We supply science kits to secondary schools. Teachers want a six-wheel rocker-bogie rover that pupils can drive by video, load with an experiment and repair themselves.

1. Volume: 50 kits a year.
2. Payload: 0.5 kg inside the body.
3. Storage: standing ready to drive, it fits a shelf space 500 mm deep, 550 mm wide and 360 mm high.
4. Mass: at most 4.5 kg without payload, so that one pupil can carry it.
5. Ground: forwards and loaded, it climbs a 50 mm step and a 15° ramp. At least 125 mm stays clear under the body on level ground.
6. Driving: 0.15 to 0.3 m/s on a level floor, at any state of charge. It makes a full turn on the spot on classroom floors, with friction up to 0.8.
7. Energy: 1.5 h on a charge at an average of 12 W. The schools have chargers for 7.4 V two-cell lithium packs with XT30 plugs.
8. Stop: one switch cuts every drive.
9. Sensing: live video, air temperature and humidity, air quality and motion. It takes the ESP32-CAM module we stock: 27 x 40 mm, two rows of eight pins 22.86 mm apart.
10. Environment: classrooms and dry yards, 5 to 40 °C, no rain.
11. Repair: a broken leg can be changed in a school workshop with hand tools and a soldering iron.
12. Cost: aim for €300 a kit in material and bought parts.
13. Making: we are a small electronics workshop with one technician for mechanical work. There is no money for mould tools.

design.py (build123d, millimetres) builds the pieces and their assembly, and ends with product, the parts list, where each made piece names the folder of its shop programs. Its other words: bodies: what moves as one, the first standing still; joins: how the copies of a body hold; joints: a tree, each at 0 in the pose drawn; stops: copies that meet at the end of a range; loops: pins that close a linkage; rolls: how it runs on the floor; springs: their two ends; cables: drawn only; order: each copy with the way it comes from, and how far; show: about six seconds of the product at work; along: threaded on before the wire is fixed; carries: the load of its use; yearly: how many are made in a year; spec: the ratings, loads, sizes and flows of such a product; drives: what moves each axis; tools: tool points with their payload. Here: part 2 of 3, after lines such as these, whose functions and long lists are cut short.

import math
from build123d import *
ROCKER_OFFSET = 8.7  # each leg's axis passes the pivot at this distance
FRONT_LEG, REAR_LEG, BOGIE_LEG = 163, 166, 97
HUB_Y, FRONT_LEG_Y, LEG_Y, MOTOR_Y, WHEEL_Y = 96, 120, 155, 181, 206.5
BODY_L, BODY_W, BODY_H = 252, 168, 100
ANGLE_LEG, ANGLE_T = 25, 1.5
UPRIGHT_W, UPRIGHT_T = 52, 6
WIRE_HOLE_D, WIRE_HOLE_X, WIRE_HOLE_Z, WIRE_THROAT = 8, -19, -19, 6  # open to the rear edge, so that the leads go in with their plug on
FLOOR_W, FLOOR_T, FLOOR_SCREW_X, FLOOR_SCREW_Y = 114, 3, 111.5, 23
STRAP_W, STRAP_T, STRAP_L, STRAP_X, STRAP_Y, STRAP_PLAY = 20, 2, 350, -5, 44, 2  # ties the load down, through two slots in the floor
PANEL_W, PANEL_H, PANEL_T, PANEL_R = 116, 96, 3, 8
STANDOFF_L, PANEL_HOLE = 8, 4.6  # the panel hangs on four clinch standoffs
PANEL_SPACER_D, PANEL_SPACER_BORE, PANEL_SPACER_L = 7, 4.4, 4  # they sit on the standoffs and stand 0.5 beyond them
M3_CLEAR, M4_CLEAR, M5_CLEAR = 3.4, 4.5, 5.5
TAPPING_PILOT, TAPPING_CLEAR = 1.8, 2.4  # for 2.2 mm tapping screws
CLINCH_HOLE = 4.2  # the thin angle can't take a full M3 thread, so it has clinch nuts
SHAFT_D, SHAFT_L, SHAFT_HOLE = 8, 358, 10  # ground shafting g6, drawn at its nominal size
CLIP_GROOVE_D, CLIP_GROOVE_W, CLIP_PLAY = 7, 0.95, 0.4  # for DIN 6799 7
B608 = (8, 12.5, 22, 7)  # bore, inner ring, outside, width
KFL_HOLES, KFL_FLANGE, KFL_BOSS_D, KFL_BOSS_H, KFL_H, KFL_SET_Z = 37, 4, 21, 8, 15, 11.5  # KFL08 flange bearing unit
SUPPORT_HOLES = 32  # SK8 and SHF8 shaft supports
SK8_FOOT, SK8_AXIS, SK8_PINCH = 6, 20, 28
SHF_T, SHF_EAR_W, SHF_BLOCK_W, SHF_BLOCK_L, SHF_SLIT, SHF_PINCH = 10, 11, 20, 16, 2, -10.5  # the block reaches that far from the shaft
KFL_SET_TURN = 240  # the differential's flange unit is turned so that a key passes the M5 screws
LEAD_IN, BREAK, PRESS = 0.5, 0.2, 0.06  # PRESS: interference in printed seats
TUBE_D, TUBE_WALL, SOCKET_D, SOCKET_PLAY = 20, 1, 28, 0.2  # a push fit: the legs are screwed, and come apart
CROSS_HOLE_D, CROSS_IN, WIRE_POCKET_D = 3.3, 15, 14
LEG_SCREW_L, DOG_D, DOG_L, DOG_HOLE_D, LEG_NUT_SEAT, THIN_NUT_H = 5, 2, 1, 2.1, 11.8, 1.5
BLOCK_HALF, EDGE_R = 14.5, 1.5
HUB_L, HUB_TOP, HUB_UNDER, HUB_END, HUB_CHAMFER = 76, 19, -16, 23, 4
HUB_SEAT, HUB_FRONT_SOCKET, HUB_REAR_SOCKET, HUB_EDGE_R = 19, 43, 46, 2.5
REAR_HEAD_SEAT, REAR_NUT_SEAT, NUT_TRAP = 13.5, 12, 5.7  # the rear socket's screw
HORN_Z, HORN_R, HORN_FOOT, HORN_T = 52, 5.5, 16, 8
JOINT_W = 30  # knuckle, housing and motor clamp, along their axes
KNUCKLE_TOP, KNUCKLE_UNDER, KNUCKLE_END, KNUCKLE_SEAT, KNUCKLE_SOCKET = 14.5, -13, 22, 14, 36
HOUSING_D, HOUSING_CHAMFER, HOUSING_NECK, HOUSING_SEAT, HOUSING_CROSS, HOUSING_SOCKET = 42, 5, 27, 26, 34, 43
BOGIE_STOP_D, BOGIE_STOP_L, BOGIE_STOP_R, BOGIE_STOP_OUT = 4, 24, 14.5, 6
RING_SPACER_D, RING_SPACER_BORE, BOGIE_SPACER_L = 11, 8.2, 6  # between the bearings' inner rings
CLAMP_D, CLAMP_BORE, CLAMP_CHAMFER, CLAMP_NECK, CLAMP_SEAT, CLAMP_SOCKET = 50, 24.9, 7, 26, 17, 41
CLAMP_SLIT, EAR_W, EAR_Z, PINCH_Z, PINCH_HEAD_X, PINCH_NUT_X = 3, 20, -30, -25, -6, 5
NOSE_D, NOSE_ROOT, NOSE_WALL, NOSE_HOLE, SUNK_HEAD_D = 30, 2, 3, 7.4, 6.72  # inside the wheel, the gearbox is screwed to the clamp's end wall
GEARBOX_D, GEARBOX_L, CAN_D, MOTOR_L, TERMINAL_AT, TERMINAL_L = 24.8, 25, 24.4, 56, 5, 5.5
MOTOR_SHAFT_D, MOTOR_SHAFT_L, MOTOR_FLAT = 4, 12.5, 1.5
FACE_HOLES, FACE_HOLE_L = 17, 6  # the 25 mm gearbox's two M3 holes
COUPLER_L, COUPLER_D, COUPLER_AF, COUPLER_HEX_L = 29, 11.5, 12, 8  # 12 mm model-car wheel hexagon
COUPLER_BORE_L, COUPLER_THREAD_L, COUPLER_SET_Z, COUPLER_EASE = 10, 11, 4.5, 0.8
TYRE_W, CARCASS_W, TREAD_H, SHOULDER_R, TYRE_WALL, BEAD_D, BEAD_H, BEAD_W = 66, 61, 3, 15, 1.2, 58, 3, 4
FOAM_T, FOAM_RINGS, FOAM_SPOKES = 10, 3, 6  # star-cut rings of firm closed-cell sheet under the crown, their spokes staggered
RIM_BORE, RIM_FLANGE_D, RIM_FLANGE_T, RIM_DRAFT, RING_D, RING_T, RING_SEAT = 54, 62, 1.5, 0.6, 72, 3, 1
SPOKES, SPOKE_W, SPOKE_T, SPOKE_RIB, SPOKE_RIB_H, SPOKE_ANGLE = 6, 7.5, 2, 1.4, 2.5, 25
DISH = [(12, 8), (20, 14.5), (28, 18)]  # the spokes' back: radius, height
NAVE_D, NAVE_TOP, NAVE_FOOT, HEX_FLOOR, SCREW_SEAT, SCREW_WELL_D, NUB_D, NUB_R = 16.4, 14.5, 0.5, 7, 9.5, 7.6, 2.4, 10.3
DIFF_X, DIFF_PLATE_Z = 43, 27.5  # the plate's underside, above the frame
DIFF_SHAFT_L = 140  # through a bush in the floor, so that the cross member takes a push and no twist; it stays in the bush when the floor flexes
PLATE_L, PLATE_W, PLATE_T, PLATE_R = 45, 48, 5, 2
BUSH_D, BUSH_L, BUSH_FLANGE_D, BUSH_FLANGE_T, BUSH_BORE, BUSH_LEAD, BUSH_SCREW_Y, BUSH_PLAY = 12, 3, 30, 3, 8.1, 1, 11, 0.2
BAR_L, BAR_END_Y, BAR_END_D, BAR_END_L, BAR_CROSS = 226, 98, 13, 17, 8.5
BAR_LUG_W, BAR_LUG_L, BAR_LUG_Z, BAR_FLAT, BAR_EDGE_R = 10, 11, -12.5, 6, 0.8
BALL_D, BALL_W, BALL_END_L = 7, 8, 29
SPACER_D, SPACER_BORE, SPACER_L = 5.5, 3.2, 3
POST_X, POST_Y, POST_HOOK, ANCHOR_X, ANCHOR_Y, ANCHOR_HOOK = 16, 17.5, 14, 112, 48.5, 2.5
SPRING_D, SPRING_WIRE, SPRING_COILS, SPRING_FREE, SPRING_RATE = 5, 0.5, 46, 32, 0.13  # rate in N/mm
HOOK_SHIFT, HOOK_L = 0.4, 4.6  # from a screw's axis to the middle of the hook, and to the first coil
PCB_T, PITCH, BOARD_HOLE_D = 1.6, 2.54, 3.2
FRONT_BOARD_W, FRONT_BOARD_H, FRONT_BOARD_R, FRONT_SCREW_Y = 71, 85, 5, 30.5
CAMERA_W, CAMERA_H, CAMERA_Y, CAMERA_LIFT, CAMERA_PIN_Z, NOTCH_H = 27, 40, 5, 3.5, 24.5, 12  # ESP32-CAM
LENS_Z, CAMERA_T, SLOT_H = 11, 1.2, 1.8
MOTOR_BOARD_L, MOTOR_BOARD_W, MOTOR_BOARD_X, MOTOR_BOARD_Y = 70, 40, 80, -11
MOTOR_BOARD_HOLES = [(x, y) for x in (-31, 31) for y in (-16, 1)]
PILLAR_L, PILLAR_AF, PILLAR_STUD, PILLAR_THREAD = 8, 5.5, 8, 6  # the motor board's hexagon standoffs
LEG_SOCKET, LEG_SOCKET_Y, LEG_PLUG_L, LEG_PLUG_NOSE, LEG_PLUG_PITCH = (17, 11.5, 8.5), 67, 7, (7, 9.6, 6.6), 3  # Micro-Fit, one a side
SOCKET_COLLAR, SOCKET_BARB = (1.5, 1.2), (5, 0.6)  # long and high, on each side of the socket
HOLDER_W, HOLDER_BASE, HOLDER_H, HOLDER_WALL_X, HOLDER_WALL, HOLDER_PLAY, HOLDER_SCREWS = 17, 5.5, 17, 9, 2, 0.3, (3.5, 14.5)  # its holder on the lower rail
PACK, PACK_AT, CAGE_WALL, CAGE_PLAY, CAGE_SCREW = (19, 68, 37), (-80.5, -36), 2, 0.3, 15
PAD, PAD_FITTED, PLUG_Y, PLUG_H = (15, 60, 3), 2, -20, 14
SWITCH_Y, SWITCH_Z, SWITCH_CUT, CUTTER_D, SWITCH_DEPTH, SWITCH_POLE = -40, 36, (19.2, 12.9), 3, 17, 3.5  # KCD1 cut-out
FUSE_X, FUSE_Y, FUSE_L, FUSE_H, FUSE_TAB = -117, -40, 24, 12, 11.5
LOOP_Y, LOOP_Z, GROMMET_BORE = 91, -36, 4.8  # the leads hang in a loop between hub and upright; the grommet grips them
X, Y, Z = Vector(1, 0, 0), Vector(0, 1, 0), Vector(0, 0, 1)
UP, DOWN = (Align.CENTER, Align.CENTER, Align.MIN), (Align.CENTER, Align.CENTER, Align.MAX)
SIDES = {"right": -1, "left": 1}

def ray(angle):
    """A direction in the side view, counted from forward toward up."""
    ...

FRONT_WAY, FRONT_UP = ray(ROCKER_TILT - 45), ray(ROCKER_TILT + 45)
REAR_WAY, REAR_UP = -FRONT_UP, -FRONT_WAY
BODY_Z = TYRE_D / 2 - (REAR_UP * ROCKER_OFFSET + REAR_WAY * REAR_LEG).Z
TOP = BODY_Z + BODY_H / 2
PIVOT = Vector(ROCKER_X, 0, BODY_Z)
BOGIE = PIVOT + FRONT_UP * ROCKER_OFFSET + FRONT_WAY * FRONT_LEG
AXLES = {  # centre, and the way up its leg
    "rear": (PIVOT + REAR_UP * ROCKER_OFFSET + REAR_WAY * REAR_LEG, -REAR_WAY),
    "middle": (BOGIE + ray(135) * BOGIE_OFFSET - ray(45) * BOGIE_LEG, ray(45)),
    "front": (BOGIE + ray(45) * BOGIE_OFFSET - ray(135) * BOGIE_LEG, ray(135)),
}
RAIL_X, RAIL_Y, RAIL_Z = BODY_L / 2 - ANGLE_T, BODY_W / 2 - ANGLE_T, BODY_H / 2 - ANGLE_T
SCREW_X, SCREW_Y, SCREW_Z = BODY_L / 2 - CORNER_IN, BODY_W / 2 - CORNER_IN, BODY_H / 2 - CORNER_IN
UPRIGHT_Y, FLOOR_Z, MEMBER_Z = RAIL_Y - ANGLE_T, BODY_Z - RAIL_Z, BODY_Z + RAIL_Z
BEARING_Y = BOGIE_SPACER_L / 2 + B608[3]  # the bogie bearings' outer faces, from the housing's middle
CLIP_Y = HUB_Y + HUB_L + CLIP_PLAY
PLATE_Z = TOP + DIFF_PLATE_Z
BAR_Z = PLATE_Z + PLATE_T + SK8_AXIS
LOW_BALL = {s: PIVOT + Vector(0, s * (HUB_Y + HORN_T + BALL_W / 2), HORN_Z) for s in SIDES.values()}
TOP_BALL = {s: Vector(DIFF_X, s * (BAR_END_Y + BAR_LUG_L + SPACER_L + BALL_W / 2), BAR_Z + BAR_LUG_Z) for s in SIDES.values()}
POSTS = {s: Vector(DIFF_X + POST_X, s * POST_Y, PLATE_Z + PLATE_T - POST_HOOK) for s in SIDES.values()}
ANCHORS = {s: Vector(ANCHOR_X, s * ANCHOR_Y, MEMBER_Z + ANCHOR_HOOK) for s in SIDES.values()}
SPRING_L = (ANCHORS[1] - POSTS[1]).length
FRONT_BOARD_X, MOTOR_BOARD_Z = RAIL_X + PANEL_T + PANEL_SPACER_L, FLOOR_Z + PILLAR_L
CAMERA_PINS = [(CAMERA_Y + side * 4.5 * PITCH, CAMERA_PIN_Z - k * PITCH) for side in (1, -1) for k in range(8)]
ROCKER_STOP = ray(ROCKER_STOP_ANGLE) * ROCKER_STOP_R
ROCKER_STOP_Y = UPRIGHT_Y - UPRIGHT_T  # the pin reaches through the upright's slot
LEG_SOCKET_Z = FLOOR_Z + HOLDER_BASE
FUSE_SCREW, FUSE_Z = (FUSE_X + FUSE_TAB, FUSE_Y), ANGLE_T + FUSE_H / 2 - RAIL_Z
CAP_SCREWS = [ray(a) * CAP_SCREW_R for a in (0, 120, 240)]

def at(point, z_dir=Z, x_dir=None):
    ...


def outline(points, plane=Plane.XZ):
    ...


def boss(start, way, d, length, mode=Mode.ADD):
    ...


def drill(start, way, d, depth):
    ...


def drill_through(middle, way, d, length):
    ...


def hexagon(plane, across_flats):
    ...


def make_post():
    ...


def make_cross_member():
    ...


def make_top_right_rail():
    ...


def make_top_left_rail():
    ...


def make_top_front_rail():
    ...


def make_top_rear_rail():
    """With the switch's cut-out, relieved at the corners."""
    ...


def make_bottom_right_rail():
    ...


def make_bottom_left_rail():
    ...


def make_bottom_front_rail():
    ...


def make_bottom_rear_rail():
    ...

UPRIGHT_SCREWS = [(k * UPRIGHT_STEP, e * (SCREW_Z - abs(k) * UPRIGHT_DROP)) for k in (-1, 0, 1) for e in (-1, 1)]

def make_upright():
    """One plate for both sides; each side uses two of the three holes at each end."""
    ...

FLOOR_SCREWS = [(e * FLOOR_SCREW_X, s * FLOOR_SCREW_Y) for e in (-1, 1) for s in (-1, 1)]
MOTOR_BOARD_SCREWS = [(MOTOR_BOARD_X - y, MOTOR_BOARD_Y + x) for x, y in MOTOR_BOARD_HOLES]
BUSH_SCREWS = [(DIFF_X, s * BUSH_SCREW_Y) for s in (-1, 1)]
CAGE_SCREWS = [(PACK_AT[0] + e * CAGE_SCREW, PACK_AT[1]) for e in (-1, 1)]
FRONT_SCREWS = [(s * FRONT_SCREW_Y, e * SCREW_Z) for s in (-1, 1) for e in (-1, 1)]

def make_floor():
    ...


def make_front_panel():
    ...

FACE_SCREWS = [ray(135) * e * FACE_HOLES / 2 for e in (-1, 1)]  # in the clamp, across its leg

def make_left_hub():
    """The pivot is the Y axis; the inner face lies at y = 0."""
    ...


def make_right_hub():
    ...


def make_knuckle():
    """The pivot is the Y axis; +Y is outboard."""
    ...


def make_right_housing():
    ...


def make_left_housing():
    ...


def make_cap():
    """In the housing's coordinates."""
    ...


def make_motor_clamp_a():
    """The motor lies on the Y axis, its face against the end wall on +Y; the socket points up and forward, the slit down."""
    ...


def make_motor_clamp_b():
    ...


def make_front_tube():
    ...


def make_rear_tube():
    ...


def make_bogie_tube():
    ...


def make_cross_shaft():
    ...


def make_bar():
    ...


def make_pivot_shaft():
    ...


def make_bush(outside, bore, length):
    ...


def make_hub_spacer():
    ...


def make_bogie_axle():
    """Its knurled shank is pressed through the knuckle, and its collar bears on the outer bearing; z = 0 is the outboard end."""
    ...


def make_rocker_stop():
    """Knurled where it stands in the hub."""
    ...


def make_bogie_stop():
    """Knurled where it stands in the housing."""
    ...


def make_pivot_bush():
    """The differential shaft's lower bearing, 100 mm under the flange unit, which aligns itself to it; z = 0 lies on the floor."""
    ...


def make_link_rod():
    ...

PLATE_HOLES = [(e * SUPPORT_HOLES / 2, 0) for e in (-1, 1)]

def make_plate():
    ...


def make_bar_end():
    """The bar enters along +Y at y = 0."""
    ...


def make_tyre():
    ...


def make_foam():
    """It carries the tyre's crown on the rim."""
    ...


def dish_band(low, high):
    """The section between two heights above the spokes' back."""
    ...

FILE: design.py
def make_rim():
    half, slope, waist = CARCASS_W / 2, math.tan(math.radians(RIM_DRAFT)), DISH[2][1]
    back, front, bore = -half - RIM_FLANGE_T, half + RING_SEAT, RIM_BORE / 2
    with BuildPart() as spoke:
        with BuildSketch(Plane.XY.offset(DISH[0][1] - 1)):
            Rectangle(DISH[2][0] + 2, SPOKE_W + 0.3, align=(Align.MIN, Align.CENTER))
        extrude(amount=20, taper=1)
        revolve(dish_band(0, SPOKE_T + SPOKE_RIB_H), Axis.Z, mode=Mode.INTERSECT)
    with BuildPart() as channel:
        with BuildSketch(Plane.XY.offset(DISH[0][1])):
            with Locations((DISH[0][0] + 0.5, 0)):
                Rectangle(DISH[2][0], SPOKE_W - 2 * SPOKE_RIB - 0.3, align=(Align.MIN, Align.CENTER))
        extrude(amount=20, taper=-1)
        revolve(dish_band(SPOKE_T, SPOKE_T + 2 * SPOKE_RIB_H), Axis.Z, mode=Mode.INTERSECT)
    with BuildPart() as rim:
        with PolarLocations(0, SPOKES):
            add(spoke.part)
            add(channel.part, mode=Mode.SUBTRACT)
        barrel = [(bore, waist), (bore + (front - waist) * slope, front), (BEAD_D / 2 - 0.1, front), (BEAD_D / 2 - 0.1 + (front + half) * slope, -half),
                  (RIM_FLANGE_D / 2, -half), (RIM_FLANGE_D / 2, back), (bore + (waist - back) * slope, back)]
        revolve(outline(barrel), Axis.Z)
        nave, web = NAVE_D / 2, DISH[0][1]
        revolve(outline([(0, NAVE_FOOT), (nave, NAVE_FOOT), (nave + 0.2, web), (DISH[0][0] - 0.2, web), (DISH[0][0] - 0.3, web + 3), (nave, web + 3),
                         (nave - 0.1, NAVE_TOP - 0.5), (nave - 0.6, NAVE_TOP), (0, NAVE_TOP)]), Axis.Z)
        with Locations(Z * (web + 3)), PolarLocations(NUB_R, SPOKES, 180 / SPOKES):
            Cone(NUB_D / 2, NUB_D / 2 - 0.1, 2, align=UP)
        extrude(hexagon(Plane.XY.offset(HEX_FLOOR), COUPLER_AF + 0.1), NAVE_FOOT - HEX_FLOOR, taper=-RIM_DRAFT, mode=Mode.SUBTRACT)
        Hole(4.3 / 2)
        with Locations(Z * SCREW_SEAT):
            Cone(SCREW_WELL_D / 2, SCREW_WELL_D / 2 + 0.1, NAVE_TOP - SCREW_SEAT, align=UP, mode=Mode.SUBTRACT)
    return rim.part


def make_ring():
    """On the barrel's end, outside the tyre's bead; z = 0 lies on the tyre."""
    bore, spigot = RIM_BORE / 2, BEAD_D / 2
    with BuildPart() as ring:
        revolve(outline([(bore, RING_SEAT), (spigot, RING_SEAT), (spigot + 0.1, 0), (RING_D / 2, 0), (RING_D / 2 - 0.1, RING_T), (bore + 0.1, RING_T)]), Axis.Z)
        fillet(ring.edges().group_by(Axis.Z)[-1].sort_by(SortBy.LENGTH)[-1], EDGE_R)
    return ring.part


# ---- Boards, battery cage and socket holders
def make_front_board():
    """X is the rover's Y, Y is up."""
    with BuildPart() as board:
        with BuildSketch():
            RectangleRounded(FRONT_BOARD_W, FRONT_BOARD_H, FRONT_BOARD_R)
            with Locations((CAMERA_Y, FRONT_BOARD_H / 2)):
                RectangleRounded(CAMERA_W, 2 * NOTCH_H, 1, mode=Mode.SUBTRACT)  # under the aerial
            with Locations(*FRONT_SCREWS):
                Circle(BOARD_HOLE_D / 2, mode=Mode.SUBTRACT)
            with Locations(*CAMERA_PINS):
                Circle(1 / 2, mode=Mode.SUBTRACT)
        extrude(amount=PCB_T)
    return board.part


def make_motor_board():
    """X is the rover's Y; the motor terminals stand along the +Y edge, toward the rear."""
    with BuildPart() as board:
        with BuildSketch():
            RectangleRounded(MOTOR_BOARD_L, MOTOR_BOARD_W, 1)
            with Locations(*MOTOR_BOARD_HOLES):
                Circle(BOARD_HOLE_D / 2, mode=Mode.SUBTRACT)
        extrude(amount=PCB_T)
    return board.part


def make_battery_cage():
    """Stands on z = 0 over the pack."""
    wide, long, high = PACK[0] + 2 * CAGE_PLAY, PACK[1] + 2 * CAGE_PLAY, PACK[2] + PAD_FITTED
    with BuildPart() as cage:
        with BuildSketch():
            RectangleRounded(wide + 2 * CAGE_WALL, long + 2 * CAGE_WALL, 3)
            SlotCenterToCenter(2 * CAGE_SCREW, 7)
        extrude(amount=high + CAGE_WALL)
        with BuildSketch():
            RectangleRounded(wide, long, 1)
        extrude(amount=high, mode=Mode.SUBTRACT)
        with BuildSketch():
            with GridLocations(0, long / 2, 1, 2):
                RectangleRounded(wide - 6, long / 2 - 8, 3)
        extrude(amount=high + CAGE_WALL, mode=Mode.SUBTRACT)
        for e in (-1, 1):
            drill(X * e * CAGE_SCREW, Z, 2.3, 12)  # pilots for 2.9 mm tapping screws
    return cage.part


def make_socket_holder():
    """Stands on a lower rail at z = 0; the leg's socket lies on its base and snaps into the window in its wall."""
    _, wide, high = LEG_SOCKET
    with BuildPart() as holder:
        with BuildSketch(), Locations((sum(HOLDER_SCREWS) / 2, 0)):
            RectangleRounded(sum(HOLDER_SCREWS), HOLDER_W, 1)
        extrude(amount=HOLDER_BASE)
        with BuildSketch(Plane.YZ.offset(HOLDER_WALL_X)), Locations((0, HOLDER_BASE)):
            Rectangle(HOLDER_W, HOLDER_H - HOLDER_BASE, align=(Align.CENTER, Align.MIN))
            Rectangle(wide + HOLDER_PLAY, high + HOLDER_PLAY, align=(Align.CENTER, Align.MIN), mode=Mode.SUBTRACT)
        extrude(amount=HOLDER_WALL)
        for x in HOLDER_SCREWS:
            drill(X * x, Z, TAPPING_PILOT, HOLDER_BASE)
    return holder.part


# ---- Bought pieces
def make_cap_screw(d, length):
    """ISO 4762."""
    head, key = {3: (5.5, 2.5), 4: (7, 3), 5: (8.5, 4)}[d]
    with BuildPart() as screw:
        revolve(outline([(0, -length), (0.38 * d, -length), (d / 2, 0.12 * d - length), (d / 2, 0), (head / 2, 0), (head / 2, 0.9 * d), (head / 2 - 0.1 * d, d), (0, d)]), Axis.Z)
        extrude(hexagon(Plane.XY.offset(d), key), -0.55 * d, mode=Mode.SUBTRACT)
    return screw.part


def make_button_screw(length):
    """ISO 7380 M5."""
    with BuildPart() as screw:
        with BuildSketch(Plane.XZ):
            with BuildLine():
                Polyline((1.9, 2.75), (0, 2.75), (0, -length), (1.9, -length), (2.5, 0.6 - length), (2.5, 0), (4.75, 0), (4.75, 0.4))
                ThreePointArc((4.75, 0.4), (4.3, 1.1), (1.9, 2.75))
            make_face()
        revolve(axis=Axis.Z)
        extrude(hexagon(Plane.XY.offset(2.75), 3), -2, mode=Mode.SUBTRACT)
    return screw.part


def make_countersunk_screw(length):
    """ISO 10642 M3; z = 0 is the top of its head."""
    head = SUNK_HEAD_D / 2
    with BuildPart() as screw:
        revolve(outline([(0, -length), (1.2, -length), (1.5, 0.3 - length), (1.5, 1.5 - head), (head, 0), (0, 0)]), Axis.Z)
        extrude(hexagon(Plane.XY, 2), -1.3, mode=Mode.SUBTRACT)
    return screw.part


def make_set_screw(length):
    """ISO 4026 M3."""
    with BuildPart() as screw:
        Cylinder(1.5, length, align=DOWN)
        chamfer(screw.edges().group_by(Axis.Z)[0], 0.35)
        extrude(hexagon(Plane.XY, 1.5), -min(0.4 * length, 2), mode=Mode.SUBTRACT)
    return screw.part


def make_leg_screw():
    """ISO 4028 M3, a set screw with a dog point."""
    with BuildPart() as screw:
        Cylinder(1.5, LEG_SCREW_L - DOG_L, align=DOWN)
        Cylinder(DOG_D / 2, LEG_SCREW_L, align=DOWN)
        chamfer(screw.edges().group_by(Axis.Z)[0], BREAK)
        extrude(hexagon(Plane.XY, 1.5), -2, mode=Mode.SUBTRACT)
    return screw.part


def make_tapping_screw(d, length):
    head, high = 1.9 * d, 0.83 * d
    with BuildPart() as screw:
        revolve(outline([(0, -length), (0.1 * d, -length), (d / 2, 0.8 * d - length), (d / 2, 0), (head / 2, 0), (head / 2, 0.6 * high), (head / 3, high), (0, high)]), Axis.Z)
        with Locations(Z * high), PolarLocations(0, 2, angular_range=180):
            Box(d, d / 4, d, mode=Mode.SUBTRACT)
    return screw.part


def make_nut(d, flats, high, collar=0):
    """A hexagon nut; with a collar, ISO 10511."""
    with BuildPart() as nut:
        extrude(hexagon(Plane.XY, flats), high)
        ease, corner = 0.06 * flats, flats / math.sqrt(3)
        revolve(outline([(0, 0), (flats / 2 - 0.05, 0), (corner + 0.05, ease), (corner + 0.05, high - ease), (flats / 2 - 0.05, high), (0, high)]), Axis.Z, mode=Mode.INTERSECT)
        if collar:
            with Locations(Z * high):
                Cone(0.47 * flats, 0.4 * flats, collar, align=UP)
        Hole(d / 2)
    return nut.part


def make_clinch_nut():
    with BuildPart() as nut:
        Cylinder(6.3 / 2, 1.5, align=UP)
        Cylinder(CLINCH_HOLE / 2, 0.9, align=DOWN)
        Hole(3 / 2)
    return nut.part


def make_ring_of(bore, outside, width):
    with BuildPart() as ring:
        Cylinder(outside / 2, width, align=UP)
        Hole(bore / 2)
    return ring.part


def make_clinch_standoff():
    return make_ring_of(3, CLINCH_HOLE, STANDOFF_L)


def make_pillar():
    """Hexagon standoff, M3 stud below and M3 hole above."""
    with BuildPart() as pillar:
        extrude(hexagon(Plane.XY, PILLAR_AF), PILLAR_L)
        boss((0, 0, 0), -Z, 3, PILLAR_STUD)
        chamfer(pillar.edges().group_by(Axis.Z)[0], 0.3)
        drill(Z * PILLAR_L, -Z, 3, PILLAR_THREAD)
    return pillar.part


def make_bogie_spacer():
    return make_bush(RING_SPACER_D, RING_SPACER_BORE, BOGIE_SPACER_L)


def make_spacer():
    return make_bush(SPACER_D, SPACER_BORE, SPACER_L)


def make_panel_spacer():
    return make_bush(PANEL_SPACER_D, PANEL_SPACER_BORE, PANEL_SPACER_L)


def make_coupler():
    """The motor's shaft enters at z = 0."""
    with BuildPart() as coupler:
        extrude(hexagon(Plane.XY.offset(COUPLER_L), COUPLER_AF), -COUPLER_HEX_L)
        corner = COUPLER_AF / math.sqrt(3)
        revolve(outline([(corner - COUPLER_EASE, COUPLER_L), (corner + 1, COUPLER_L), (corner + 1, COUPLER_L - 1 - COUPLER_EASE)]), Axis.Z, mode=Mode.SUBTRACT)
        Cylinder(COUPLER_D / 2, COUPLER_L - COUPLER_HEX_L, align=UP)
        chamfer(coupler.edges().group_by(Axis.Z)[0], LEAD_IN)
        Hole(3.3 / 2)
        drill((0, 0, 0), Z, MOTOR_SHAFT_D, COUPLER_BORE_L)
        drill(Z * COUPLER_L, -Z, 4, COUPLER_THREAD_L)  # M4
        drill(Z * COUPLER_SET_Z, X, 3, COUPLER_D)  # M3
    return coupler.part


def make_inner_ring(size):
    return make_ring_of(size[0], size[1], size[3])


def make_outer_ring(size):
    """With its seals, which lie a little below the faces."""
    inner, outer, width = size[1] / 2 + 0.1, size[2] / 2, size[3]
    land = outer - 0.15 * outer
    with BuildPart() as ring:
        revolve(outline([(inner, 0.3), (land, 0.3), (land, 0), (outer, 0), (outer, width), (land, width), (land, width - 0.3), (inner, width - 0.3)]), Axis.Z)
    return ring.part


def make_e_clip():
    """DIN 6799 7, open toward +X."""
    with BuildPart() as clip:
        with BuildSketch():
            Circle(7)
            Circle(CLIP_GROOVE_D / 2, mode=Mode.SUBTRACT)
            Polygon((0, -2.6), (7, -3.3), (7, 3.3), (0, 2.6), align=None, mode=Mode.SUBTRACT)
            with PolarLocations(3.2, 2, 115, 260):
                Rectangle(3.4, 3, mode=Mode.SUBTRACT)
        extrude(amount=0.9)
    return clip.part


def make_flange_housing():
    """KFL08, with its outer ring."""
    with BuildPart() as housing:
        with BuildSketch():
            Circle(13.5)
            with GridLocations(KFL_HOLES, 0, 2, 1):
                Circle(5.5)
            Polygon(*[(e * x, s * y) for e, s, order in ((1, 1, -1), (-1, 1, 1), (-1, -1, -1), (1, -1, 1)) for x, y in [(5.8, 12.1), (20.8, 4.9)][::order]], align=None)
        extrude(amount=KFL_FLANGE)
        Cylinder(KFL_BOSS_D / 2, KFL_BOSS_H, align=UP)
        fillet(housing.edges().group_by(Axis.Z)[-1], EDGE_R)
        Hole(14.2 / 2)
        with GridLocations(KFL_HOLES, 0, 2, 1):
            Hole(4.8 / 2)
    return housing.part


def make_flange_insert():
    """The KFL08's inner ring, with two M3 set screw holes."""
    with BuildPart() as ring:
        revolve(outline([(SHAFT_D / 2, 1), (7, 1), (7, KFL_H - 1), (6, KFL_H), (SHAFT_D / 2, KFL_H)]), Axis.Z)
        for way in (X, Y):
            drill(Z * KFL_SET_Z, way, 3, 8)
    return ring.part


def make_upright_support():
    """SK8; the bar lies along Y."""
    with BuildPart() as support:
        Box(42, 14, SK8_FOOT, align=UP)
        Box(18, 14, 32.8, align=UP)
        drill_through(Z * SK8_AXIS, Y, SHAFT_D, 14)
        with Locations(Z * SK8_AXIS):
            Box(1.5, 14, 13, align=UP, mode=Mode.SUBTRACT)
        drill(Z * SK8_PINCH, X, M4_CLEAR, 9)
        drill(Z * SK8_PINCH, -X, 4, 9)
        with Locations(*PLATE_HOLES):
            Hole(M5_CLEAR / 2)
    return support.part


def make_flange_support():
    """SHF8 of the flat pattern, as thick at its ears as at its clamp block; its face is z = 0, and it hangs below."""
    pinch = Vector(0, SHF_PINCH, -SHF_T / 2)
    with BuildPart() as support:
        with BuildSketch():
            SlotCenterToCenter(SUPPORT_HOLES, SHF_EAR_W)
            Circle(SHF_BLOCK_W / 2)
            Rectangle(SHF_BLOCK_W, SHF_BLOCK_L, align=(Align.CENTER, Align.MAX))
            Rectangle(SHF_SLIT, SHF_BLOCK_L, align=(Align.CENTER, Align.MAX), mode=Mode.SUBTRACT)
        extrude(amount=-SHF_T)
        Hole(SHAFT_D / 2)
        drill(pinch, X, M4_CLEAR, SHF_BLOCK_W / 2)
        drill(pinch, -X, 4, SHF_BLOCK_W / 2)  # M4
        with Locations(*PLATE_HOLES):
            Hole(M5_CLEAR / 2)
    return support.part


def make_ball_end():
    """The shank lies along +X."""
    with BuildPart() as end:
        Cylinder(5, 3.6)
        fillet(end.edges().filter_by(GeomType.CIRCLE), 0.8)
        revolve(outline([(3, 0), (3, 1.6), (13, 3.75), (BALL_END_L - 0.5, 3.75), (BALL_END_L, 3.25), (BALL_END_L, 0)], Plane.XY), Axis.X)
        Sphere(BALL_D / 2 + 0.03, mode=Mode.SUBTRACT)
        drill(X * BALL_END_L, -X, 3, 13)
    return end.part


def make_ball():
    with BuildPart() as ball:
        Sphere(BALL_D / 2)
        Cylinder(2.2, BALL_W)
        Hole(3.05 / 2)
    return ball.part


def make_spring():
    """An extension spring as fitted, along Z from one screw's axis to the other's; its hooks lie in the XZ plane."""
    radius, pitch = (SPRING_D - SPRING_WIRE) / 2, (SPRING_L - 2 * HOOK_L) / SPRING_COILS
    with BuildPart() as spring:
        with BuildLine() as wire:
            coils = [Helix(pitch, pitch, radius, Z * (HOOK_L + k * pitch)) for k in range(1, SPRING_COILS - 1)]
            for middle, out, end, way in ((Z * HOOK_SHIFT, -1, coils[0] @ 0, -(coils[0] % 0)), (Z * (SPRING_L - HOOK_SHIFT), 1, coils[-1] @ 1, coils[-1] % 1)):
                lead = Spline(end, middle - X * radius - Z * out * 2, tangents=(way, Z * out))
                Line(lead @ 1, middle - X * radius)
                ThreePointArc(*[middle + ray(out * angle) * radius for angle in (180, 60, -60)])
        path = wire.wire()
        with BuildSketch(Plane(path @ 0, z_dir=path % 0)):
            Circle(SPRING_WIRE / 2)
        sweep(path=path)
    return spring.part


def make_gearmotor():
    """The case; its face is z = 0."""
    with BuildPart() as motor:
        Cylinder(CAN_D / 2, MOTOR_L, align=DOWN)
        fillet(motor.edges().group_by(Axis.Z)[0], 1)
        Cylinder(GEARBOX_D / 2, GEARBOX_L, align=DOWN)
        Cylinder(3.5, 2.5, align=UP)
        drill(Z * 2.5, -Z, MOTOR_SHAFT_D + 0.04, 9)
        for e in (-1, 1):
            drill(Y * e * FACE_HOLES / 2, -Z, 3, FACE_HOLE_L)
            boss((e * TERMINAL_AT, 0, -MOTOR_L), -Z, 1.4, TERMINAL_L)
    return motor.part


def make_motor_shaft():
    with BuildPart() as shaft:
        boss(Z * -6, Z, MOTOR_SHAFT_D - 0.02, MOTOR_SHAFT_L + 6)
        chamfer(shaft.edges().group_by(Axis.Z)[-1], 0.3)
        with Locations((MOTOR_FLAT + 1, 0, MOTOR_SHAFT_L)):
            Box(2, MOTOR_SHAFT_D, 9, align=DOWN, mode=Mode.SUBTRACT)
    return shaft.part


def make_camera_module():
    """ESP32-CAM on its pin strips, in the front board's coordinates with z = 0 on that board's face."""
    top, face = FRONT_BOARD_H / 2, CAMERA_LIFT + CAMERA_T
    with BuildPart() as module:
        with Locations((CAMERA_Y, top - CAMERA_H / 2, CAMERA_LIFT)):
            Box(CAMERA_W, CAMERA_H, CAMERA_T, align=UP)
        with Locations((CAMERA_Y, CAMERA_PIN_Z - 3.5 * PITCH)), GridLocations(9 * PITCH, 0, 2, 1):
            Box(2.5, 8 * PITCH, CAMERA_LIFT, align=UP)
        with Locations(*[(x, y, -PCB_T - 1) for x, y in CAMERA_PINS]):
            Box(0.64, 0.64, face + PCB_T + 2, align=UP)
        with Locations((CAMERA_Y, top - 13, CAMERA_LIFT)):
            Box(18, 25.5, 3, align=DOWN)  # radio module
        with Locations((CAMERA_Y, LENS_Z - 1, face)):
            Box(14.5, 14.5, SLOT_H, align=UP)  # card slot
        with Locations((CAMERA_Y + 1, 28, face)):
            Box(13, 4.5, 2, align=UP)  # camera socket
        with Locations((CAMERA_Y - 9.5, 34, face)):
            Box(5, 5, 1.4, align=UP)  # flash lamp
            Cylinder(1.8, 1.8, align=UP)
    return module.part


def make_camera():
    """OV2640 with its flat lead, in the module's coordinates."""
    with BuildPart() as camera:
        with Locations((CAMERA_Y + 1, LENS_Z + 2, CAMERA_LIFT + CAMERA_T + SLOT_H)):
            Box(8.5, 8.5, 3, align=UP)
            Cylinder(3.6, 6, align=UP)
            Box(6, 25.75 - LENS_Z - 2, 0.3, align=(Align.CENTER, Align.MIN, Align.MIN))
        drill((CAMERA_Y + 1, LENS_Z + 2, CAMERA_LIFT + CAMERA_T + SLOT_H + 6), -Z, 2.5, 0.8)
    return camera.part


def make_battery():
    """Two 18650 cells, one above the other in a sleeve; its XT30 socket and the loom's plug are one block."""
    with BuildPart() as pack:
        with BuildSketch(Plane.XZ):
            with Locations((0, PACK[2] / 2)):
                RectangleRounded(PACK[0], PACK[2], 9)
        extrude(amount=PACK[1] / 2, both=True)
        with Locations((0, PLUG_Y, PACK[2] - 2)):
            Box(10.2, 5.2, PLUG_H + 2, align=UP)
    return pack.part


def make_battery_pad():
    """Foam tape, which the cage squeezes by a third."""
    with BuildPart() as pad:
        Box(*PAD, align=UP)
    return pad.part


def make_strap():
    """Drawn open, with both ends up; z = 0 is the floor's underside."""
    inner, outer, tip = STRAP_Y - STRAP_T / 2, STRAP_Y + STRAP_T / 2, STRAP_L / 2 - STRAP_Y
    half = [(outer, -STRAP_T), (outer, tip), (inner, tip), (inner, 0)]
    with BuildPart() as strap:
        extrude(outline(half + [(-y, z) for y, z in half[::-1]], Plane.YZ), STRAP_W / 2, both=True)
    return strap.part


def make_switch():
    """KCD1 rocker; the bezel bears on z = 0 and two barbs catch behind the rail."""
    with BuildPart() as switch:
        Box(19, 12.7, 11, align=DOWN)
        Box(21, 15, 2, align=UP)
        extrude(outline([(-8.3, 2), (8.3, 2), (8.3, 5), (-8.3, 2.3)]), 5, both=True)
        for e in (-1, 1):
            extrude(outline([(e * 9.5, -ANGLE_T), (e * 10.1, -ANGLE_T), (e * 9.5, -7)]), 3, both=True)
        with GridLocations(2 * SWITCH_POLE, 0, 2, 1):
            Box(0.8, 4.8, SWITCH_DEPTH, align=DOWN)
    return switch.part


def plug_nose(play):
    """The section of the leg plug's nose; one corner is cut off as its key."""
    _, wide, high = LEG_PLUG_NOSE
    with BuildSketch(Plane.YZ) as section:
        with Locations((0, LEG_SOCKET[2] / 2)):
            Rectangle(wide + play, high + play)
        chamfer(section.vertices().group_by(Axis.Y)[0].sort_by(Axis.X)[0], 1)
    return section.sketch


def make_leg_socket():
    """It stands on z = 0 and opens toward -X at x = 0; the plug's latch catches behind the ramp on top.
    A collar and a sprung barb on each side take the holder's wall between them."""
    side, top, behind = LEG_SOCKET[1] / 2, LEG_SOCKET[2], HOLDER_WALL_X + HOLDER_WALL + BREAK
    with BuildPart() as socket:
        Box(*LEG_SOCKET, align=(Align.MIN, Align.CENTER, Align.MIN))
        extrude(outline([(1.5, top), (4, top), (4, top + 0.8)]), 1.5, both=True)
        with Locations(X * HOLDER_WALL_X):
            Box(SOCKET_COLLAR[0], 2 * (side + SOCKET_COLLAR[1]), top, align=(Align.MAX, Align.CENTER, Align.MIN))
        for e in (-1, 1):
            extrude(outline([(behind, e * side), (behind, e * (side + SOCKET_BARB[1])), (behind + SOCKET_BARB[0], e * side)], Plane.XY.offset(top / 2)), top / 4, both=True)
        extrude(plug_nose(0.2), LEG_PLUG_NOSE[0] + 0.2, dir=X, mode=Mode.SUBTRACT)
    return socket.part


def make_leg_plug():
    """In its socket's coordinates."""
    top, back = LEG_SOCKET[2], -LEG_PLUG_L
    latch = [(back, top - 1), (back + 2, top - 1), (back + 2, top + 1), (4.05, top + 1), (4.05, top + 0.2), (4.8, top + 0.2), (6.5, top + 1.2), (6.5, top + 2), (back, top + 2)]
    with BuildPart() as plug:
        with Locations(Z * top / 2):
            Box(LEG_PLUG_L, LEG_PLUG_NOSE[1], top - 1, align=(Align.MAX, Align.CENTER, Align.CENTER))
        extrude(plug_nose(0), LEG_PLUG_NOSE[0], dir=X)
        extrude(outline(latch), 2, both=True)
    return plug.part


def make_fuse_holder():
    """With its lid and blade fuse, which pulls out upward; it stands on z = 0 with its leads along X."""
    with BuildPart() as holder:
        with BuildSketch():
            RectangleRounded(FUSE_L, 9, 2)
        extrude(amount=FUSE_H)
        with Locations((0, 2 - FUSE_TAB)):
            Box(8, 12, 2, align=UP)
        drill((0, -FUSE_TAB, 0), Z, M3_CLEAR, 2)
    return holder.part


def make_grommet():
    """For an 8 mm hole in 6 mm plate, slit so that it closes round the leads."""
    bore, hole, lip = GROMMET_BORE / 2, WIRE_HOLE_D / 2, WIRE_HOLE_D / 2 + 1
    with BuildPart() as grommet:
        revolve(outline([(bore, -1.5), (lip - 0.5, -1.5), (lip, 0), (hole, 0), (hole, UPRIGHT_T), (lip, UPRIGHT_T), (lip - 0.5, UPRIGHT_T + 1.5), (bore, UPRIGHT_T + 1.5)]), Axis.Z)
        Box(lip, 0.2, 3 * UPRIGHT_T, align=(Align.MAX, Align.CENTER, Align.CENTER), mode=Mode.SUBTRACT)
    return grommet.part


# ---- Where the copies stand: for each piece a list of (body, stage of assembly, location)
COPIES = {}


def place(piece, body, stage, point, z_dir=Z, x_dir=None):
    COPIES.setdefault(piece, []).append((body, stage, at(point, z_dir, x_dir)))

def place_frame():
    for e in (-1, 1):
        for s in (-1, 1):
            place("Post", "frame", (e, s), (e * BODY_L / 2, s * BODY_W / 2, BODY_Z), Y * -s, Z * e * s)
    for level, v in (("Bottom", -1), ("Top", 1)):
        for side, s in SIDES.items():
            place(f"{level} {side} rail", "frame", "", (0, s * RAIL_Y, BODY_Z + v * BODY_H / 2), Z * -v, X * s * v)
        for end, e in (("rear", -1), ("front", 1)):
            place(f"{level} {end} rail", "frame", "", (e * RAIL_X, 0, BODY_Z + v * RAIL_Z), Z * -v, Y * e * -v)
            for side, s in SIDES.items():
                place("Clinch nut", "frame", f"{level} {end} rail", (e * SCREW_X, s * SCREW_Y, BODY_Z + v * (RAIL_Z - ANGLE_T)), Z * -v)
                place("Clinch nut", "frame", f"{level} {side} rail", (e * SCREW_X, s * UPRIGHT_Y, BODY_Z + v * SCREW_Z), Y * -s)
                place("Clinch nut", "frame", f"{level} {end} rail", (e * (RAIL_X - ANGLE_T), s * SCREW_Y, BODY_Z + v * SCREW_Z), X * -e)
                place("Frame screw", "frame", level, (e * SCREW_X, s * SCREW_Y, BODY_Z + v * BODY_H / 2), Z * v)
                place("Frame screw", "frame", "posts", (e * SCREW_X, s * BODY_W / 2, BODY_Z + v * SCREW_Z), Y * s)
                place("Frame screw", "frame", "posts", (e * BODY_L / 2, s * SCREW_Y, BODY_Z + v * SCREW_Z), X * e)
    for x, y in FLOOR_SCREWS:
        place("Frame screw", "frame", "floor", (x, y, FLOOR_Z - FLOOR_T), -Z)
        place("Clinch nut", "frame", "Bottom front rail" if x > 0 else "Bottom rear rail", (x, y, FLOOR_Z + ANGLE_T))
    place("Floor", "frame", "", Z * (FLOOR_Z - FLOOR_T), Z, X)
    place("Strap", "frame", "", (STRAP_X, 0, FLOOR_Z - FLOOR_T), Z, X)
    place("Cross member", "frame", "", (DIFF_X - ANGLE_LEG / 2, 0, MEMBER_Z), -Z, Y)
    place("Cross shaft", "frame", "", PIVOT, Y, X)
    for side, s in SIDES.items():
        first = PIVOT + Y * (s * (UPRIGHT_Y - UPRIGHT_T / 2) + UPRIGHT_T / 2)
        place("Upright", "frame", side, first, -Y, X)
        for x, z in UPRIGHT_SCREWS:
            if x * s <= 0:
                place("Screw M3x12", "frame", "Top" if z > 0 else "Bottom", PIVOT + Vector(x, s * RAIL_Y, z), Y * s)
                place("Locknut M3", "frame", "Top" if z > 0 else "Bottom", PIVOT + Vector(x, s * (UPRIGHT_Y - UPRIGHT_T), z), Y * -s)
        place("Grommet", "frame", side, first + Vector(WIRE_HOLE_X, 0, WIRE_HOLE_Z), -Y, X)
        for e in (-1, 1):
            place("Screw M4x10", "frame", side, PIVOT + Vector(0, s * (UPRIGHT_Y + KFL_FLANGE), e * KFL_HOLES / 2), Y * s)
        for piece in ("Flange housing", "Flange insert"):
            place(piece, "frame", side, PIVOT + Y * s * UPRIGHT_Y, Y * s, -Z)
        for way in (-Z, X * -s):
            place("Set screw M3x3", "frame", "cross shaft", PIVOT + Y * s * (UPRIGHT_Y + KFL_SET_Z) + way * (SHAFT_D / 2 + 3), way)
        place("Screw M4x10", "frame", "member", (DIFF_X, s * SCREW_Y, TOP))
        place("Locknut M4", "frame", "member", (DIFF_X, s * SCREW_Y, MEMBER_Z - ANGLE_T), -Z)


def place_electrics():
    place("Front panel", "frame", "", (RAIL_X, 0, BODY_Z), X, Y)
    place("Front board", "frame", "", (FRONT_BOARD_X, 0, BODY_Z), X, Y)
    for piece in ("Camera module", "Camera"):
        place(piece, "frame", "", (FRONT_BOARD_X + PCB_T, 0, BODY_Z), X, Y)
    for y, z in FRONT_SCREWS:
        place("Clinch standoff", "frame", "Top front rail" if z > 0 else "Bottom front rail", (RAIL_X - ANGLE_T, y, BODY_Z + z), X)
        place("Panel spacer", "frame", "", (RAIL_X + PANEL_T, y, BODY_Z + z), X)
        place("Frame screw", "frame", "front board", (FRONT_BOARD_X + PCB_T, y, BODY_Z + z), X)
    place("Motor board", "frame", "", (MOTOR_BOARD_X, MOTOR_BOARD_Y, MOTOR_BOARD_Z), Z, Y)
    for x, y in MOTOR_BOARD_SCREWS:
        place("Pillar", "frame", "", (x, y, FLOOR_Z), Z, Y)
        place("Locknut M3", "frame", "pillars", (x, y, FLOOR_Z - FLOOR_T), -Z)
        place("Screw M3x6", "frame", "", (x, y, MOTOR_BOARD_Z + PCB_T))
    for side, s in SIDES.items():
        for piece in ("Leg socket", "Leg plug"):
            place(piece, "frame", side, (0, s * LEG_SOCKET_Y, LEG_SOCKET_Z), Z, X)
        place("Socket holder", "frame", side, (0, s * LEG_SOCKET_Y, FLOOR_Z), Z, X)
        for x in HOLDER_SCREWS:
            place("Holder screw", "frame", "", (x, s * LEG_SOCKET_Y, FLOOR_Z - ANGLE_T), -Z)
    for piece, lift in (("Battery pad", 0), ("Battery", PAD_FITTED), ("Battery cage", 0)):
        place(piece, "frame", "", (*PACK_AT, FLOOR_Z + lift), Z, X)
    for x, y in CAGE_SCREWS:
        place("Cage screw", "frame", "", (x, y, FLOOR_Z - FLOOR_T), -Z)
    place("Switch", "frame", "", (-RAIL_X, SWITCH_Y, BODY_Z + SWITCH_Z), -X, Y)
    place("Fuse holder", "frame", "", (FUSE_X, FUSE_Y, FLOOR_Z + ANGLE_T), Z, Y)
    place("Screw M3x12", "frame", "fuse", (*FUSE_SCREW, FLOOR_Z - FLOOR_T), -Z)
    place("Locknut M3", "frame", "fuse", (*FUSE_SCREW, FLOOR_Z + ANGLE_T + 2))


def place_differential():
    body, middle = "differential", X * DIFF_X
    place("Pivot bush", "frame", "", middle + Z * FLOOR_Z, Z, X)
    for x, y in BUSH_SCREWS:
        place("Screw M3x12", "frame", "bush", (x, y, FLOOR_Z + BUSH_FLANGE_T))
        place("Locknut M3", "frame", "bush", (x, y, FLOOR_Z - FLOOR_T), -Z)
    place("Flange housing", "frame", body, middle + Z * MEMBER_Z, Z, Y)
    first = X.rotate(Axis.Z, KFL_SET_TURN)
    place("Flange insert", body, body, middle + Z * MEMBER_Z, Z, first)
    for way in (first, Z.cross(first)):
        place("Set screw M3x3", body, body, middle + Z * (MEMBER_Z + KFL_SET_Z) + way * (SHAFT_D / 2 + 3), way)
    place("Pivot shaft", body, "", middle + Z * (PLATE_Z - DIFF_SHAFT_L / 2))
    place("Flange support", body, "", middle + Z * PLATE_Z, Z, X)
    place("Plate", body, "", middle + Z * PLATE_Z, Z, X)
    place("Upright support", body, "", middle + Z * (PLATE_Z + PLATE_T), Z, X)
    place("Screw M4x16", body, "shaft clamp", (DIFF_X + SHF_BLOCK_W / 2, SHF_PINCH, PLATE_Z - SHF_T / 2), X)
    place("Screw M4x16", body, "bar clamp", (DIFF_X + 9, 0, PLATE_Z + PLATE_T + SK8_PINCH), X)
    place("Bar", body, "", middle + Z * BAR_Z, Y, X)
    for side, s in SIDES.items():
        out = Y * s
        place("Screw M4x16", "frame", body, middle + out * KFL_HOLES / 2 + Z * (MEMBER_Z + KFL_FLANGE))
        place("Locknut M4", "frame", body, middle + out * KFL_HOLES / 2 + Z * (MEMBER_Z - ANGLE_T), -Z)
        place("Screw M5x30", body, "", (DIFF_X + s * SUPPORT_HOLES / 2, 0, PLATE_Z + PLATE_T + SK8_FOOT))
        place("Locknut M5", body, body, (DIFF_X + s * SUPPORT_HOLES / 2, 0, PLATE_Z - SHF_T), -Z, Y)
        place("Bar end", body, side, middle + out * BAR_END_Y + Z * BAR_Z, Z, X * s)
        cross = middle + out * (BAR_END_Y + BAR_CROSS) + Z * BAR_Z
        place("Screw M3x20", body, "bar ends", cross + X * BAR_FLAT, X)
        place("Locknut M3", body, "bar ends", cross - X * BAR_FLAT, -X)
        low, top, link = LOW_BALL[s], TOP_BALL[s], f"{side} link"
        way = (top - low).normalized()
        across = (Y - way * way.Y).normalized()
        for centre, shank, owner, screw, grip in ((low, way, f"{side} rocker", "Screw M3x25", HORN_T), (top, -way, body, "Screw M3x30", BAR_LUG_L + SPACER_L)):
            place("Ball end", link, link, centre, across, shank)
            place("Ball", owner, link, centre, out)
            place(screw, owner, link, centre + out * BALL_W / 2, out)
            place("Locknut M3", owner, link, centre - out * (BALL_W / 2 + grip), -out)
        place("Spacer", body, link, top - out * (BALL_W / 2 + SPACER_L), out)
        place("Link rod", link, link, (low + top) / 2, way)
        post, anchor = POSTS[s], ANCHORS[s]
        place("Screw M3x20", body, "spring posts", post + Z * POST_HOOK)
        place("Locknut M3", body, "spring posts", post - Z * 1.5, -Z)
        place("Frame screw", "frame", "anchors", anchor + Z * 1)
        place("Anchor nut", "frame", "", anchor - Z * ANCHOR_HOOK)
        place("Locknut M3", "frame", "anchors", anchor - Z * (ANCHOR_HOOK + ANGLE_T), -Z)
        pull = (anchor - post).normalized()
        place("Spring", "frame", side, post, pull, pull.cross(Z) * s)


def place_leg_screws(body, stage, middle, mouth):
    """In a socket that opens toward mouth."""
    for way in (-Y, Y):
        place("Leg nut", body, stage, middle + way * (LEG_NUT_SEAT - THIN_NUT_H), way, mouth)
        place("Leg screw", body, stage, middle + way * (TUBE_D / 2 - DOG_L + LEG_SCREW_L), way)


def clamp_of(side, axle):
    """The front legs lean the other way, so each side has clamps of both hands."""
    return "Motor clamp A" if (side == "left") != (axle == "front") else "Motor clamp B"


def place_side(side):
    s, rocker, bogie = SIDES[side], f"{side} rocker", f"{side} bogie"
    out = Y * s
    place(f"{side.title()} hub", rocker, rocker, PIVOT + out * HUB_Y, Z, X)
    for y, way in ((HUB_Y + B608[3], -out), (HUB_Y + HUB_L - B608[3], out)):
        place("Rocker bearing outer", rocker, rocker, PIVOT + out * y, way)
        place("Rocker bearing inner", "frame", rocker, PIVOT + out * y, way)
    place("Hub spacer", "frame", rocker, PIVOT + out * (HUB_Y + B608[3]), out)
    place("E-clip", "frame", side, PIVOT + out * CLIP_Y, out, ray(110))
    front = PIVOT + FRONT_UP * ROCKER_OFFSET + out * FRONT_LEG_Y
    rear = PIVOT + REAR_UP * ROCKER_OFFSET + out * LEG_Y
    pivot = BOGIE + out * FRONT_LEG_Y
    place("Front tube", rocker, rocker, front + FRONT_WAY * HUB_SEAT, FRONT_WAY, Y)
    place("Rear tube", rocker, rocker, rear + REAR_WAY * HUB_SEAT, REAR_WAY, Y)
    bolt = rear + REAR_WAY * (HUB_SEAT + CROSS_IN)
    place("Screw M3x30", rocker, rocker, bolt + REAR_UP * REAR_HEAD_SEAT, REAR_UP)
    place("Locknut M3", rocker, rocker, bolt - REAR_UP * REAR_NUT_SEAT, -REAR_UP, Y)
    place("Rocker stop", rocker, rocker, PIVOT + ROCKER_STOP + out * ROCKER_STOP_Y, out)
    place_leg_screws(rocker, f"{side} hub", front + FRONT_WAY * (HUB_SEAT + CROSS_IN), FRONT_WAY)
    place_leg_screws(rocker, f"{side} housing", pivot - FRONT_WAY * HOUSING_CROSS, -FRONT_WAY)
    for piece in (f"{side.title()} housing", "Cap"):
        place(piece, rocker, rocker, pivot, FRONT_UP, FRONT_WAY)
    for spot in CAP_SCREWS:
        place("Cap screw", rocker, rocker, pivot + FRONT_WAY * spot.X + FRONT_UP * spot.Z + Y * (JOINT_W / 2 - 2), Y)
    place("Bogie stop", rocker, rocker, pivot + X * BOGIE_STOP_R + out * (JOINT_W / 2 + BOGIE_STOP_OUT), -out)
    for y in (-BEARING_Y, BOGIE_SPACER_L / 2):
        place("Bogie bearing outer", rocker, rocker, pivot + Y * y, Y)
        place("Bogie bearing inner", bogie, rocker, pivot + Y * y, Y)
    place("Bogie spacer", bogie, rocker, pivot - Y * BOGIE_SPACER_L / 2, Y)
    place("Knuckle", bogie, bogie, BOGIE + out * LEG_Y, Z, X * s)
    place("Bogie axle", bogie, bogie, BOGIE + out * (LEG_Y + JOINT_W / 2), -out)
    place("Pivot screw", bogie, bogie, BOGIE + out * (LEG_Y + JOINT_W / 2), out)
    place("Button screw", bogie, rocker, pivot - out * BEARING_Y, -out)
    for axle, (centre, leg) in AXLES.items():
        carrier, wheel, mount = rocker if axle == "rear" else bogie, f"{side} {axle} wheel", centre + out * LEG_Y
        turn = -1 if axle == "front" else 1
        up = leg.rotate(Axis.Y, -45 * turn)
        across = Y.cross(up) * turn
        if carrier == bogie:
            place("Bogie tube", bogie, wheel, mount + leg * (BOGIE_LEG - KNUCKLE_SEAT), -leg, Y)
            place_leg_screws(bogie, f"{side} {axle} socket", mount + leg * (BOGIE_LEG - KNUCKLE_SEAT - CROSS_IN), -leg)
        place(clamp_of(side, axle), carrier, wheel, mount, up, across)
        place_leg_screws(carrier, f"{side} {axle} clamp", mount + leg * (CLAMP_SEAT + CROSS_IN), leg)
        place("Pinch screw", carrier, wheel, mount + up * PINCH_Z + across * PINCH_HEAD_X, -across)
        place("Locknut M3", carrier, wheel, mount + up * PINCH_Z + across * PINCH_NUT_X, across, Y)
        place("Gearmotor", carrier, wheel, centre + out * MOTOR_Y, out, leg)
        for spot in FACE_SCREWS:
            place("Face screw", carrier, wheel, centre + across * spot.X + up * spot.Z + out * (MOTOR_Y + NOSE_WALL), out)
        spoke, middle = ray(SPOKE_ANGLE), centre + out * WHEEL_Y
        coupler = middle + out * (HEX_FLOOR - COUPLER_L)
        place("Motor shaft", wheel, wheel, centre + out * MOTOR_Y, out, spoke)
        place("Coupler", wheel, wheel, coupler, out, spoke)
        place("Set screw M3x4", wheel, wheel, coupler + out * COUPLER_SET_Z + spoke * (MOTOR_FLAT + 4), spoke)
        place("Rim", wheel, wheel, middle, out, spoke)
        place("Ring", wheel, wheel, middle + out * CARCASS_W / 2, out, spoke)
        place("Tyre", wheel, wheel, middle, Y, X)  # the tread runs the same way on both sides
        for k in range(FOAM_RINGS):
            place("Foam", wheel, wheel, middle + out * (k - FOAM_RINGS / 2) * FOAM_T, out, ray(k * 360 / FOAM_SPOKES / FOAM_RINGS))
        place("Wheel screw", wheel, wheel, middle + out * SCREW_SEAT, out)


place_frame()
place_electrics()
place_differential()
place_side("right")
place_side("left")


def copies(piece, shape):
    return [location * shape for _, _, location in COPIES[piece]]


if __name__ == "__main__":
    assembly = Compound(children=[
        *copies("Post", make_post()),  # Post
        *copies("Top right rail", make_top_right_rail()),  # Top right rail
        *copies("Top left rail", make_top_left_rail()),  # Top left rail
        *copies("Top front rail", make_top_front_rail()),  # Top front rail
        *copies("Top rear rail", make_top_rear_rail()),  # Top rear rail
        *copies("Bottom right rail", make_bottom_right_rail()),  # Bottom right rail
        *copies("Bottom left rail", make_bottom_left_rail()),  # Bottom left rail
        *copies("Bottom front rail", make_bottom_front_rail()),  # Bottom front rail
        *copies("Bottom rear rail", make_bottom_rear_rail()),  # Bottom rear rail
        *copies("Cross member", make_cross_member()),  # Cross member
        *copies("Upright", make_upright()),  # Upright
        *copies("Floor", make_floor()),  # Floor
        *copies("Front panel", make_front_panel()),  # Front panel
        *copies("Cross shaft", make_cross_shaft()),  # Cross shaft
        *copies("Right hub", make_right_hub()),  # Right hub
        *copies("Left hub", make_left_hub()),  # Left hub
        *copies("Hub spacer", make_hub_spacer()),  # Hub spacer
        *copies("Front tube", make_front_tube()),  # Front tube
        *copies("Rear tube", make_rear_tube()),  # Rear tube
        *copies("Bogie tube", make_bogie_tube()),  # Bogie tube
        *copies("Right housing", make_right_housing()),  # Right housing
        *copies("Left housing", make_left_housing()),  # Left housing
        *copies("Cap", make_cap()),  # Cap
        *copies("Bogie spacer", make_bogie_spacer()),  # Bogie spacer
        *copies("Knuckle", make_knuckle()),  # Knuckle
        *copies("Bogie axle", make_bogie_axle()),  # Bogie axle
        *copies("Motor clamp A", make_motor_clamp_a()),  # Motor clamp A
        *copies("Motor clamp B", make_motor_clamp_b()),  # Motor clamp B
        *copies("Coupler", make_coupler()),  # Coupler
        *copies("Rim", make_rim()),  # Rim
        *copies("Ring", make_ring()),  # Ring
        *copies("Tyre", make_tyre()),  # Tyre
        *copies("Foam", make_foam()),  # Foam
        *copies("Pivot shaft", make_pivot_shaft()),  # Pivot shaft
        *copies("Plate", make_plate()),  # Plate
        *copies("Bar", make_bar()),  # Bar
        *copies("Bar end", make_bar_end()),  # Bar end
        *copies("Link rod", make_link_rod()),  # Link rod
        *copies("Spring", make_spring()),  # Spring
        *copies("Spacer", make_spacer()),  # Spacer
        *copies("Panel spacer", make_panel_spacer()),  # Panel spacer
        *copies("Front board", make_front_board()),  # Front board
        *copies("Motor board", make_motor_board()),  # Motor board
        *copies("Battery cage", make_battery_cage()),  # Battery cage
        *copies("Socket holder", make_socket_holder()),  # Socket holder
        *copies("Rocker stop", make_rocker_stop()),  # Rocker stop
        *copies("Bogie stop", make_bogie_stop()),  # Bogie stop
        *copies("Pivot bush", make_pivot_bush()),  # Pivot bush
        *copies("Gearmotor", make_gearmotor()),  # Gearmotor
        *copies("Motor shaft", make_motor_shaft()),  # Motor shaft
        *copies("Flange housing", make_flange_housing()),  # Flange housing
        *copies("Flange insert", make_flange_insert()),  # Flange insert
        *copies("Upright support", make_upright_support()),  # Upright support
        *copies("Flange support", make_flange_support()),  # Flange support
        *copies("Ball end", make_ball_end()),  # Ball end
        *copies("Ball", make_ball()),  # Ball
        *copies("Rocker bearing outer", make_outer_ring(B608)),  # Rocker bearing outer
        *copies("Rocker bearing inner", make_inner_ring(B608)),  # Rocker bearing inner
        *copies("Bogie bearing outer", make_outer_ring(B608)),  # Bogie bearing outer
        *copies("Bogie bearing inner", make_inner_ring(B608)),  # Bogie bearing inner
        *copies("Camera module", make_camera_module()),  # Camera module
        *copies("Camera", make_camera()),  # Camera
        *copies("Battery", make_battery()),  # Battery
        *copies("Switch", make_switch()),  # Switch
        *copies("Leg socket", make_leg_socket()),  # Leg socket
        *copies("Leg plug", make_leg_plug()),  # Leg plug
        *copies("Battery pad", make_battery_pad()),  # Battery pad
        *copies("Strap", make_strap()),  # Strap
        *copies("Fuse holder", make_fuse_holder()),  # Fuse holder
        *copies("Grommet", make_grommet()),  # Grommet
        *copies("E-clip", make_e_clip()),  # E-clip
        *copies("Leg screw", make_leg_screw()),  # Leg screw
        *copies("Leg nut", make_nut(3, 5.5, THIN_NUT_H)),  # Leg nut
        *copies("Clinch nut", make_clinch_nut()),  # Clinch nut
        *copies("Clinch standoff", make_clinch_standoff()),  # Clinch standoff
        *copies("Pillar", make_pillar()),  # Pillar
        *copies("Screw M3x6", make_cap_screw(3, 6)),  # Screw M3x6
        *copies("Frame screw", make_cap_screw(3, 10)),  # Frame screw
        *copies("Screw M3x12", make_cap_screw(3, 12)),  # Screw M3x12
        *copies("Pinch screw", make_cap_screw(3, 16)),  # Pinch screw
        *copies("Screw M3x20", make_cap_screw(3, 20)),  # Screw M3x20
        *copies("Screw M3x25", make_cap_screw(3, 25)),  # Screw M3x25
        *copies("Screw M3x30", make_cap_screw(3, 30)),  # Screw M3x30
        *copies("Screw M4x10", make_cap_screw(4, 10)),  # Screw M4x10
        *copies("Wheel screw", make_cap_screw(4, 12)),  # Wheel screw
        *copies("Screw M4x16", make_cap_screw(4, 16)),  # Screw M4x16
        *copies("Screw M5x30", make_cap_screw(5, 30)),  # Screw M5x30
        *copies("Pivot screw", make_cap_screw(5, 10)),  # Pivot screw
        *copies("Button screw", make_button_screw(10)),  # Button screw
        *copies("Face screw", make_countersunk_screw(8)),  # Face screw
        *copies("Set screw M3x3", make_set_screw(3)),  # Set screw M3x3
        *copies("Set screw M3x4", make_set_screw(4)),  # Set screw M3x4
        *copies("Cap screw", make_tapping_screw(2.2, 9.5)),  # Cap screw
        *copies("Holder screw", make_tapping_screw(2.2, 6.5)),  # Holder screw
        *copies("Cage screw", make_tapping_screw(2.9, 13)),  # Cage screw
        *copies("Anchor nut", make_nut(3, 5.5, THIN_NUT_H)),  # Anchor nut
        *copies("Locknut M3", make_nut(3, 5.5, 2.4, 1.6)),  # Locknut M3
        *copies("Locknut M4", make_nut(4, 7, 3.2, 1.8)),  # Locknut M4
        *copies("Locknut M5", make_nut(5, 8, 4.7, 1.5)),  # Locknut M5
    ])


# ---- The product
def names(piece, stage=None):
    return [f"{piece}-{k}" for k, (_, own, _) in enumerate(COPIES[piece], 1) if stage in (None, own)]


def put(piece, stage=None, way=1, travel=40, beside=None):
    """A step for each copy. It comes from that direction, or along its own axis (1 or -1); beside goes in with it."""
    steps = []
    for k, (_, own, location) in enumerate(COPIES[piece]):
        if stage in (None, own):
            side = way if isinstance(way, Vector) else location.z_axis.direction * way
            steps.append({"put": [f"{piece}-{k + 1}"] + [f"{beside}-{k + 1}"] * bool(beside), "from": side, "travel": travel})
    return steps


def put_inside(piece, stage, along):
    """A step for each copy that is lowered through the top of the frame and then moved along its axis."""
    return [{"put": step["put"], "path": [step["from"] * along, Z * 110]} for step in put(piece, stage)]


def put_leg_nuts(socket):
    """Each goes in at the socket's mouth, and then sideways into its pocket."""
    return [{"put": [name], "path": [location.z_axis.direction * -4, location.x_axis.direction * 20]}
            for name, (_, stage, location) in zip(names("Leg nut"), COPIES["Leg nut"]) if stage == socket]


def group(name, way, travel, steps):
    return [{"group": name, "steps": steps}, {"put": [f"@{name}"], "from": way, "travel": travel}]


def rail_steps(level, way):
    """Each rail gets its clinch nuts and standoffs before it goes in; the end rails slide in from the front and the rear, under the side rails' nuts."""
    rails = {f"{level} {side} rail": come for side, come in (("right", way), ("left", way), ("front", X), ("rear", -X))}
    return [step for rail, come in rails.items() for step in group(rail, come, 40, [*put(rail), *put("Clinch nut", rail, 1, 5), *put("Clinch standoff", rail, -1, 10)])]


def drive_steps(side, axle):
    wheel, out, leg = f"{side} {axle} wheel", Y * SIDES[side], AXLES[axle][1]
    socket, clamp = f"{side} {axle} socket", f"{side} {axle} clamp"
    return [*put_leg_nuts(socket), *put("Bogie tube", wheel, -leg), *put("Leg screw", socket, 1, 10),
            *group(clamp, -leg, 40, [*put(clamp_of(side, axle), wheel), *put_leg_nuts(clamp)]), *put("Leg screw", clamp, 1, 10),
            *put("Gearmotor", wheel, -out, 70, "Motor shaft"), *put("Face screw", wheel), *put("Locknut M3", wheel), *put("Pinch screw", wheel),
            *put("Coupler", wheel), *put("Set screw M3x4", wheel)]
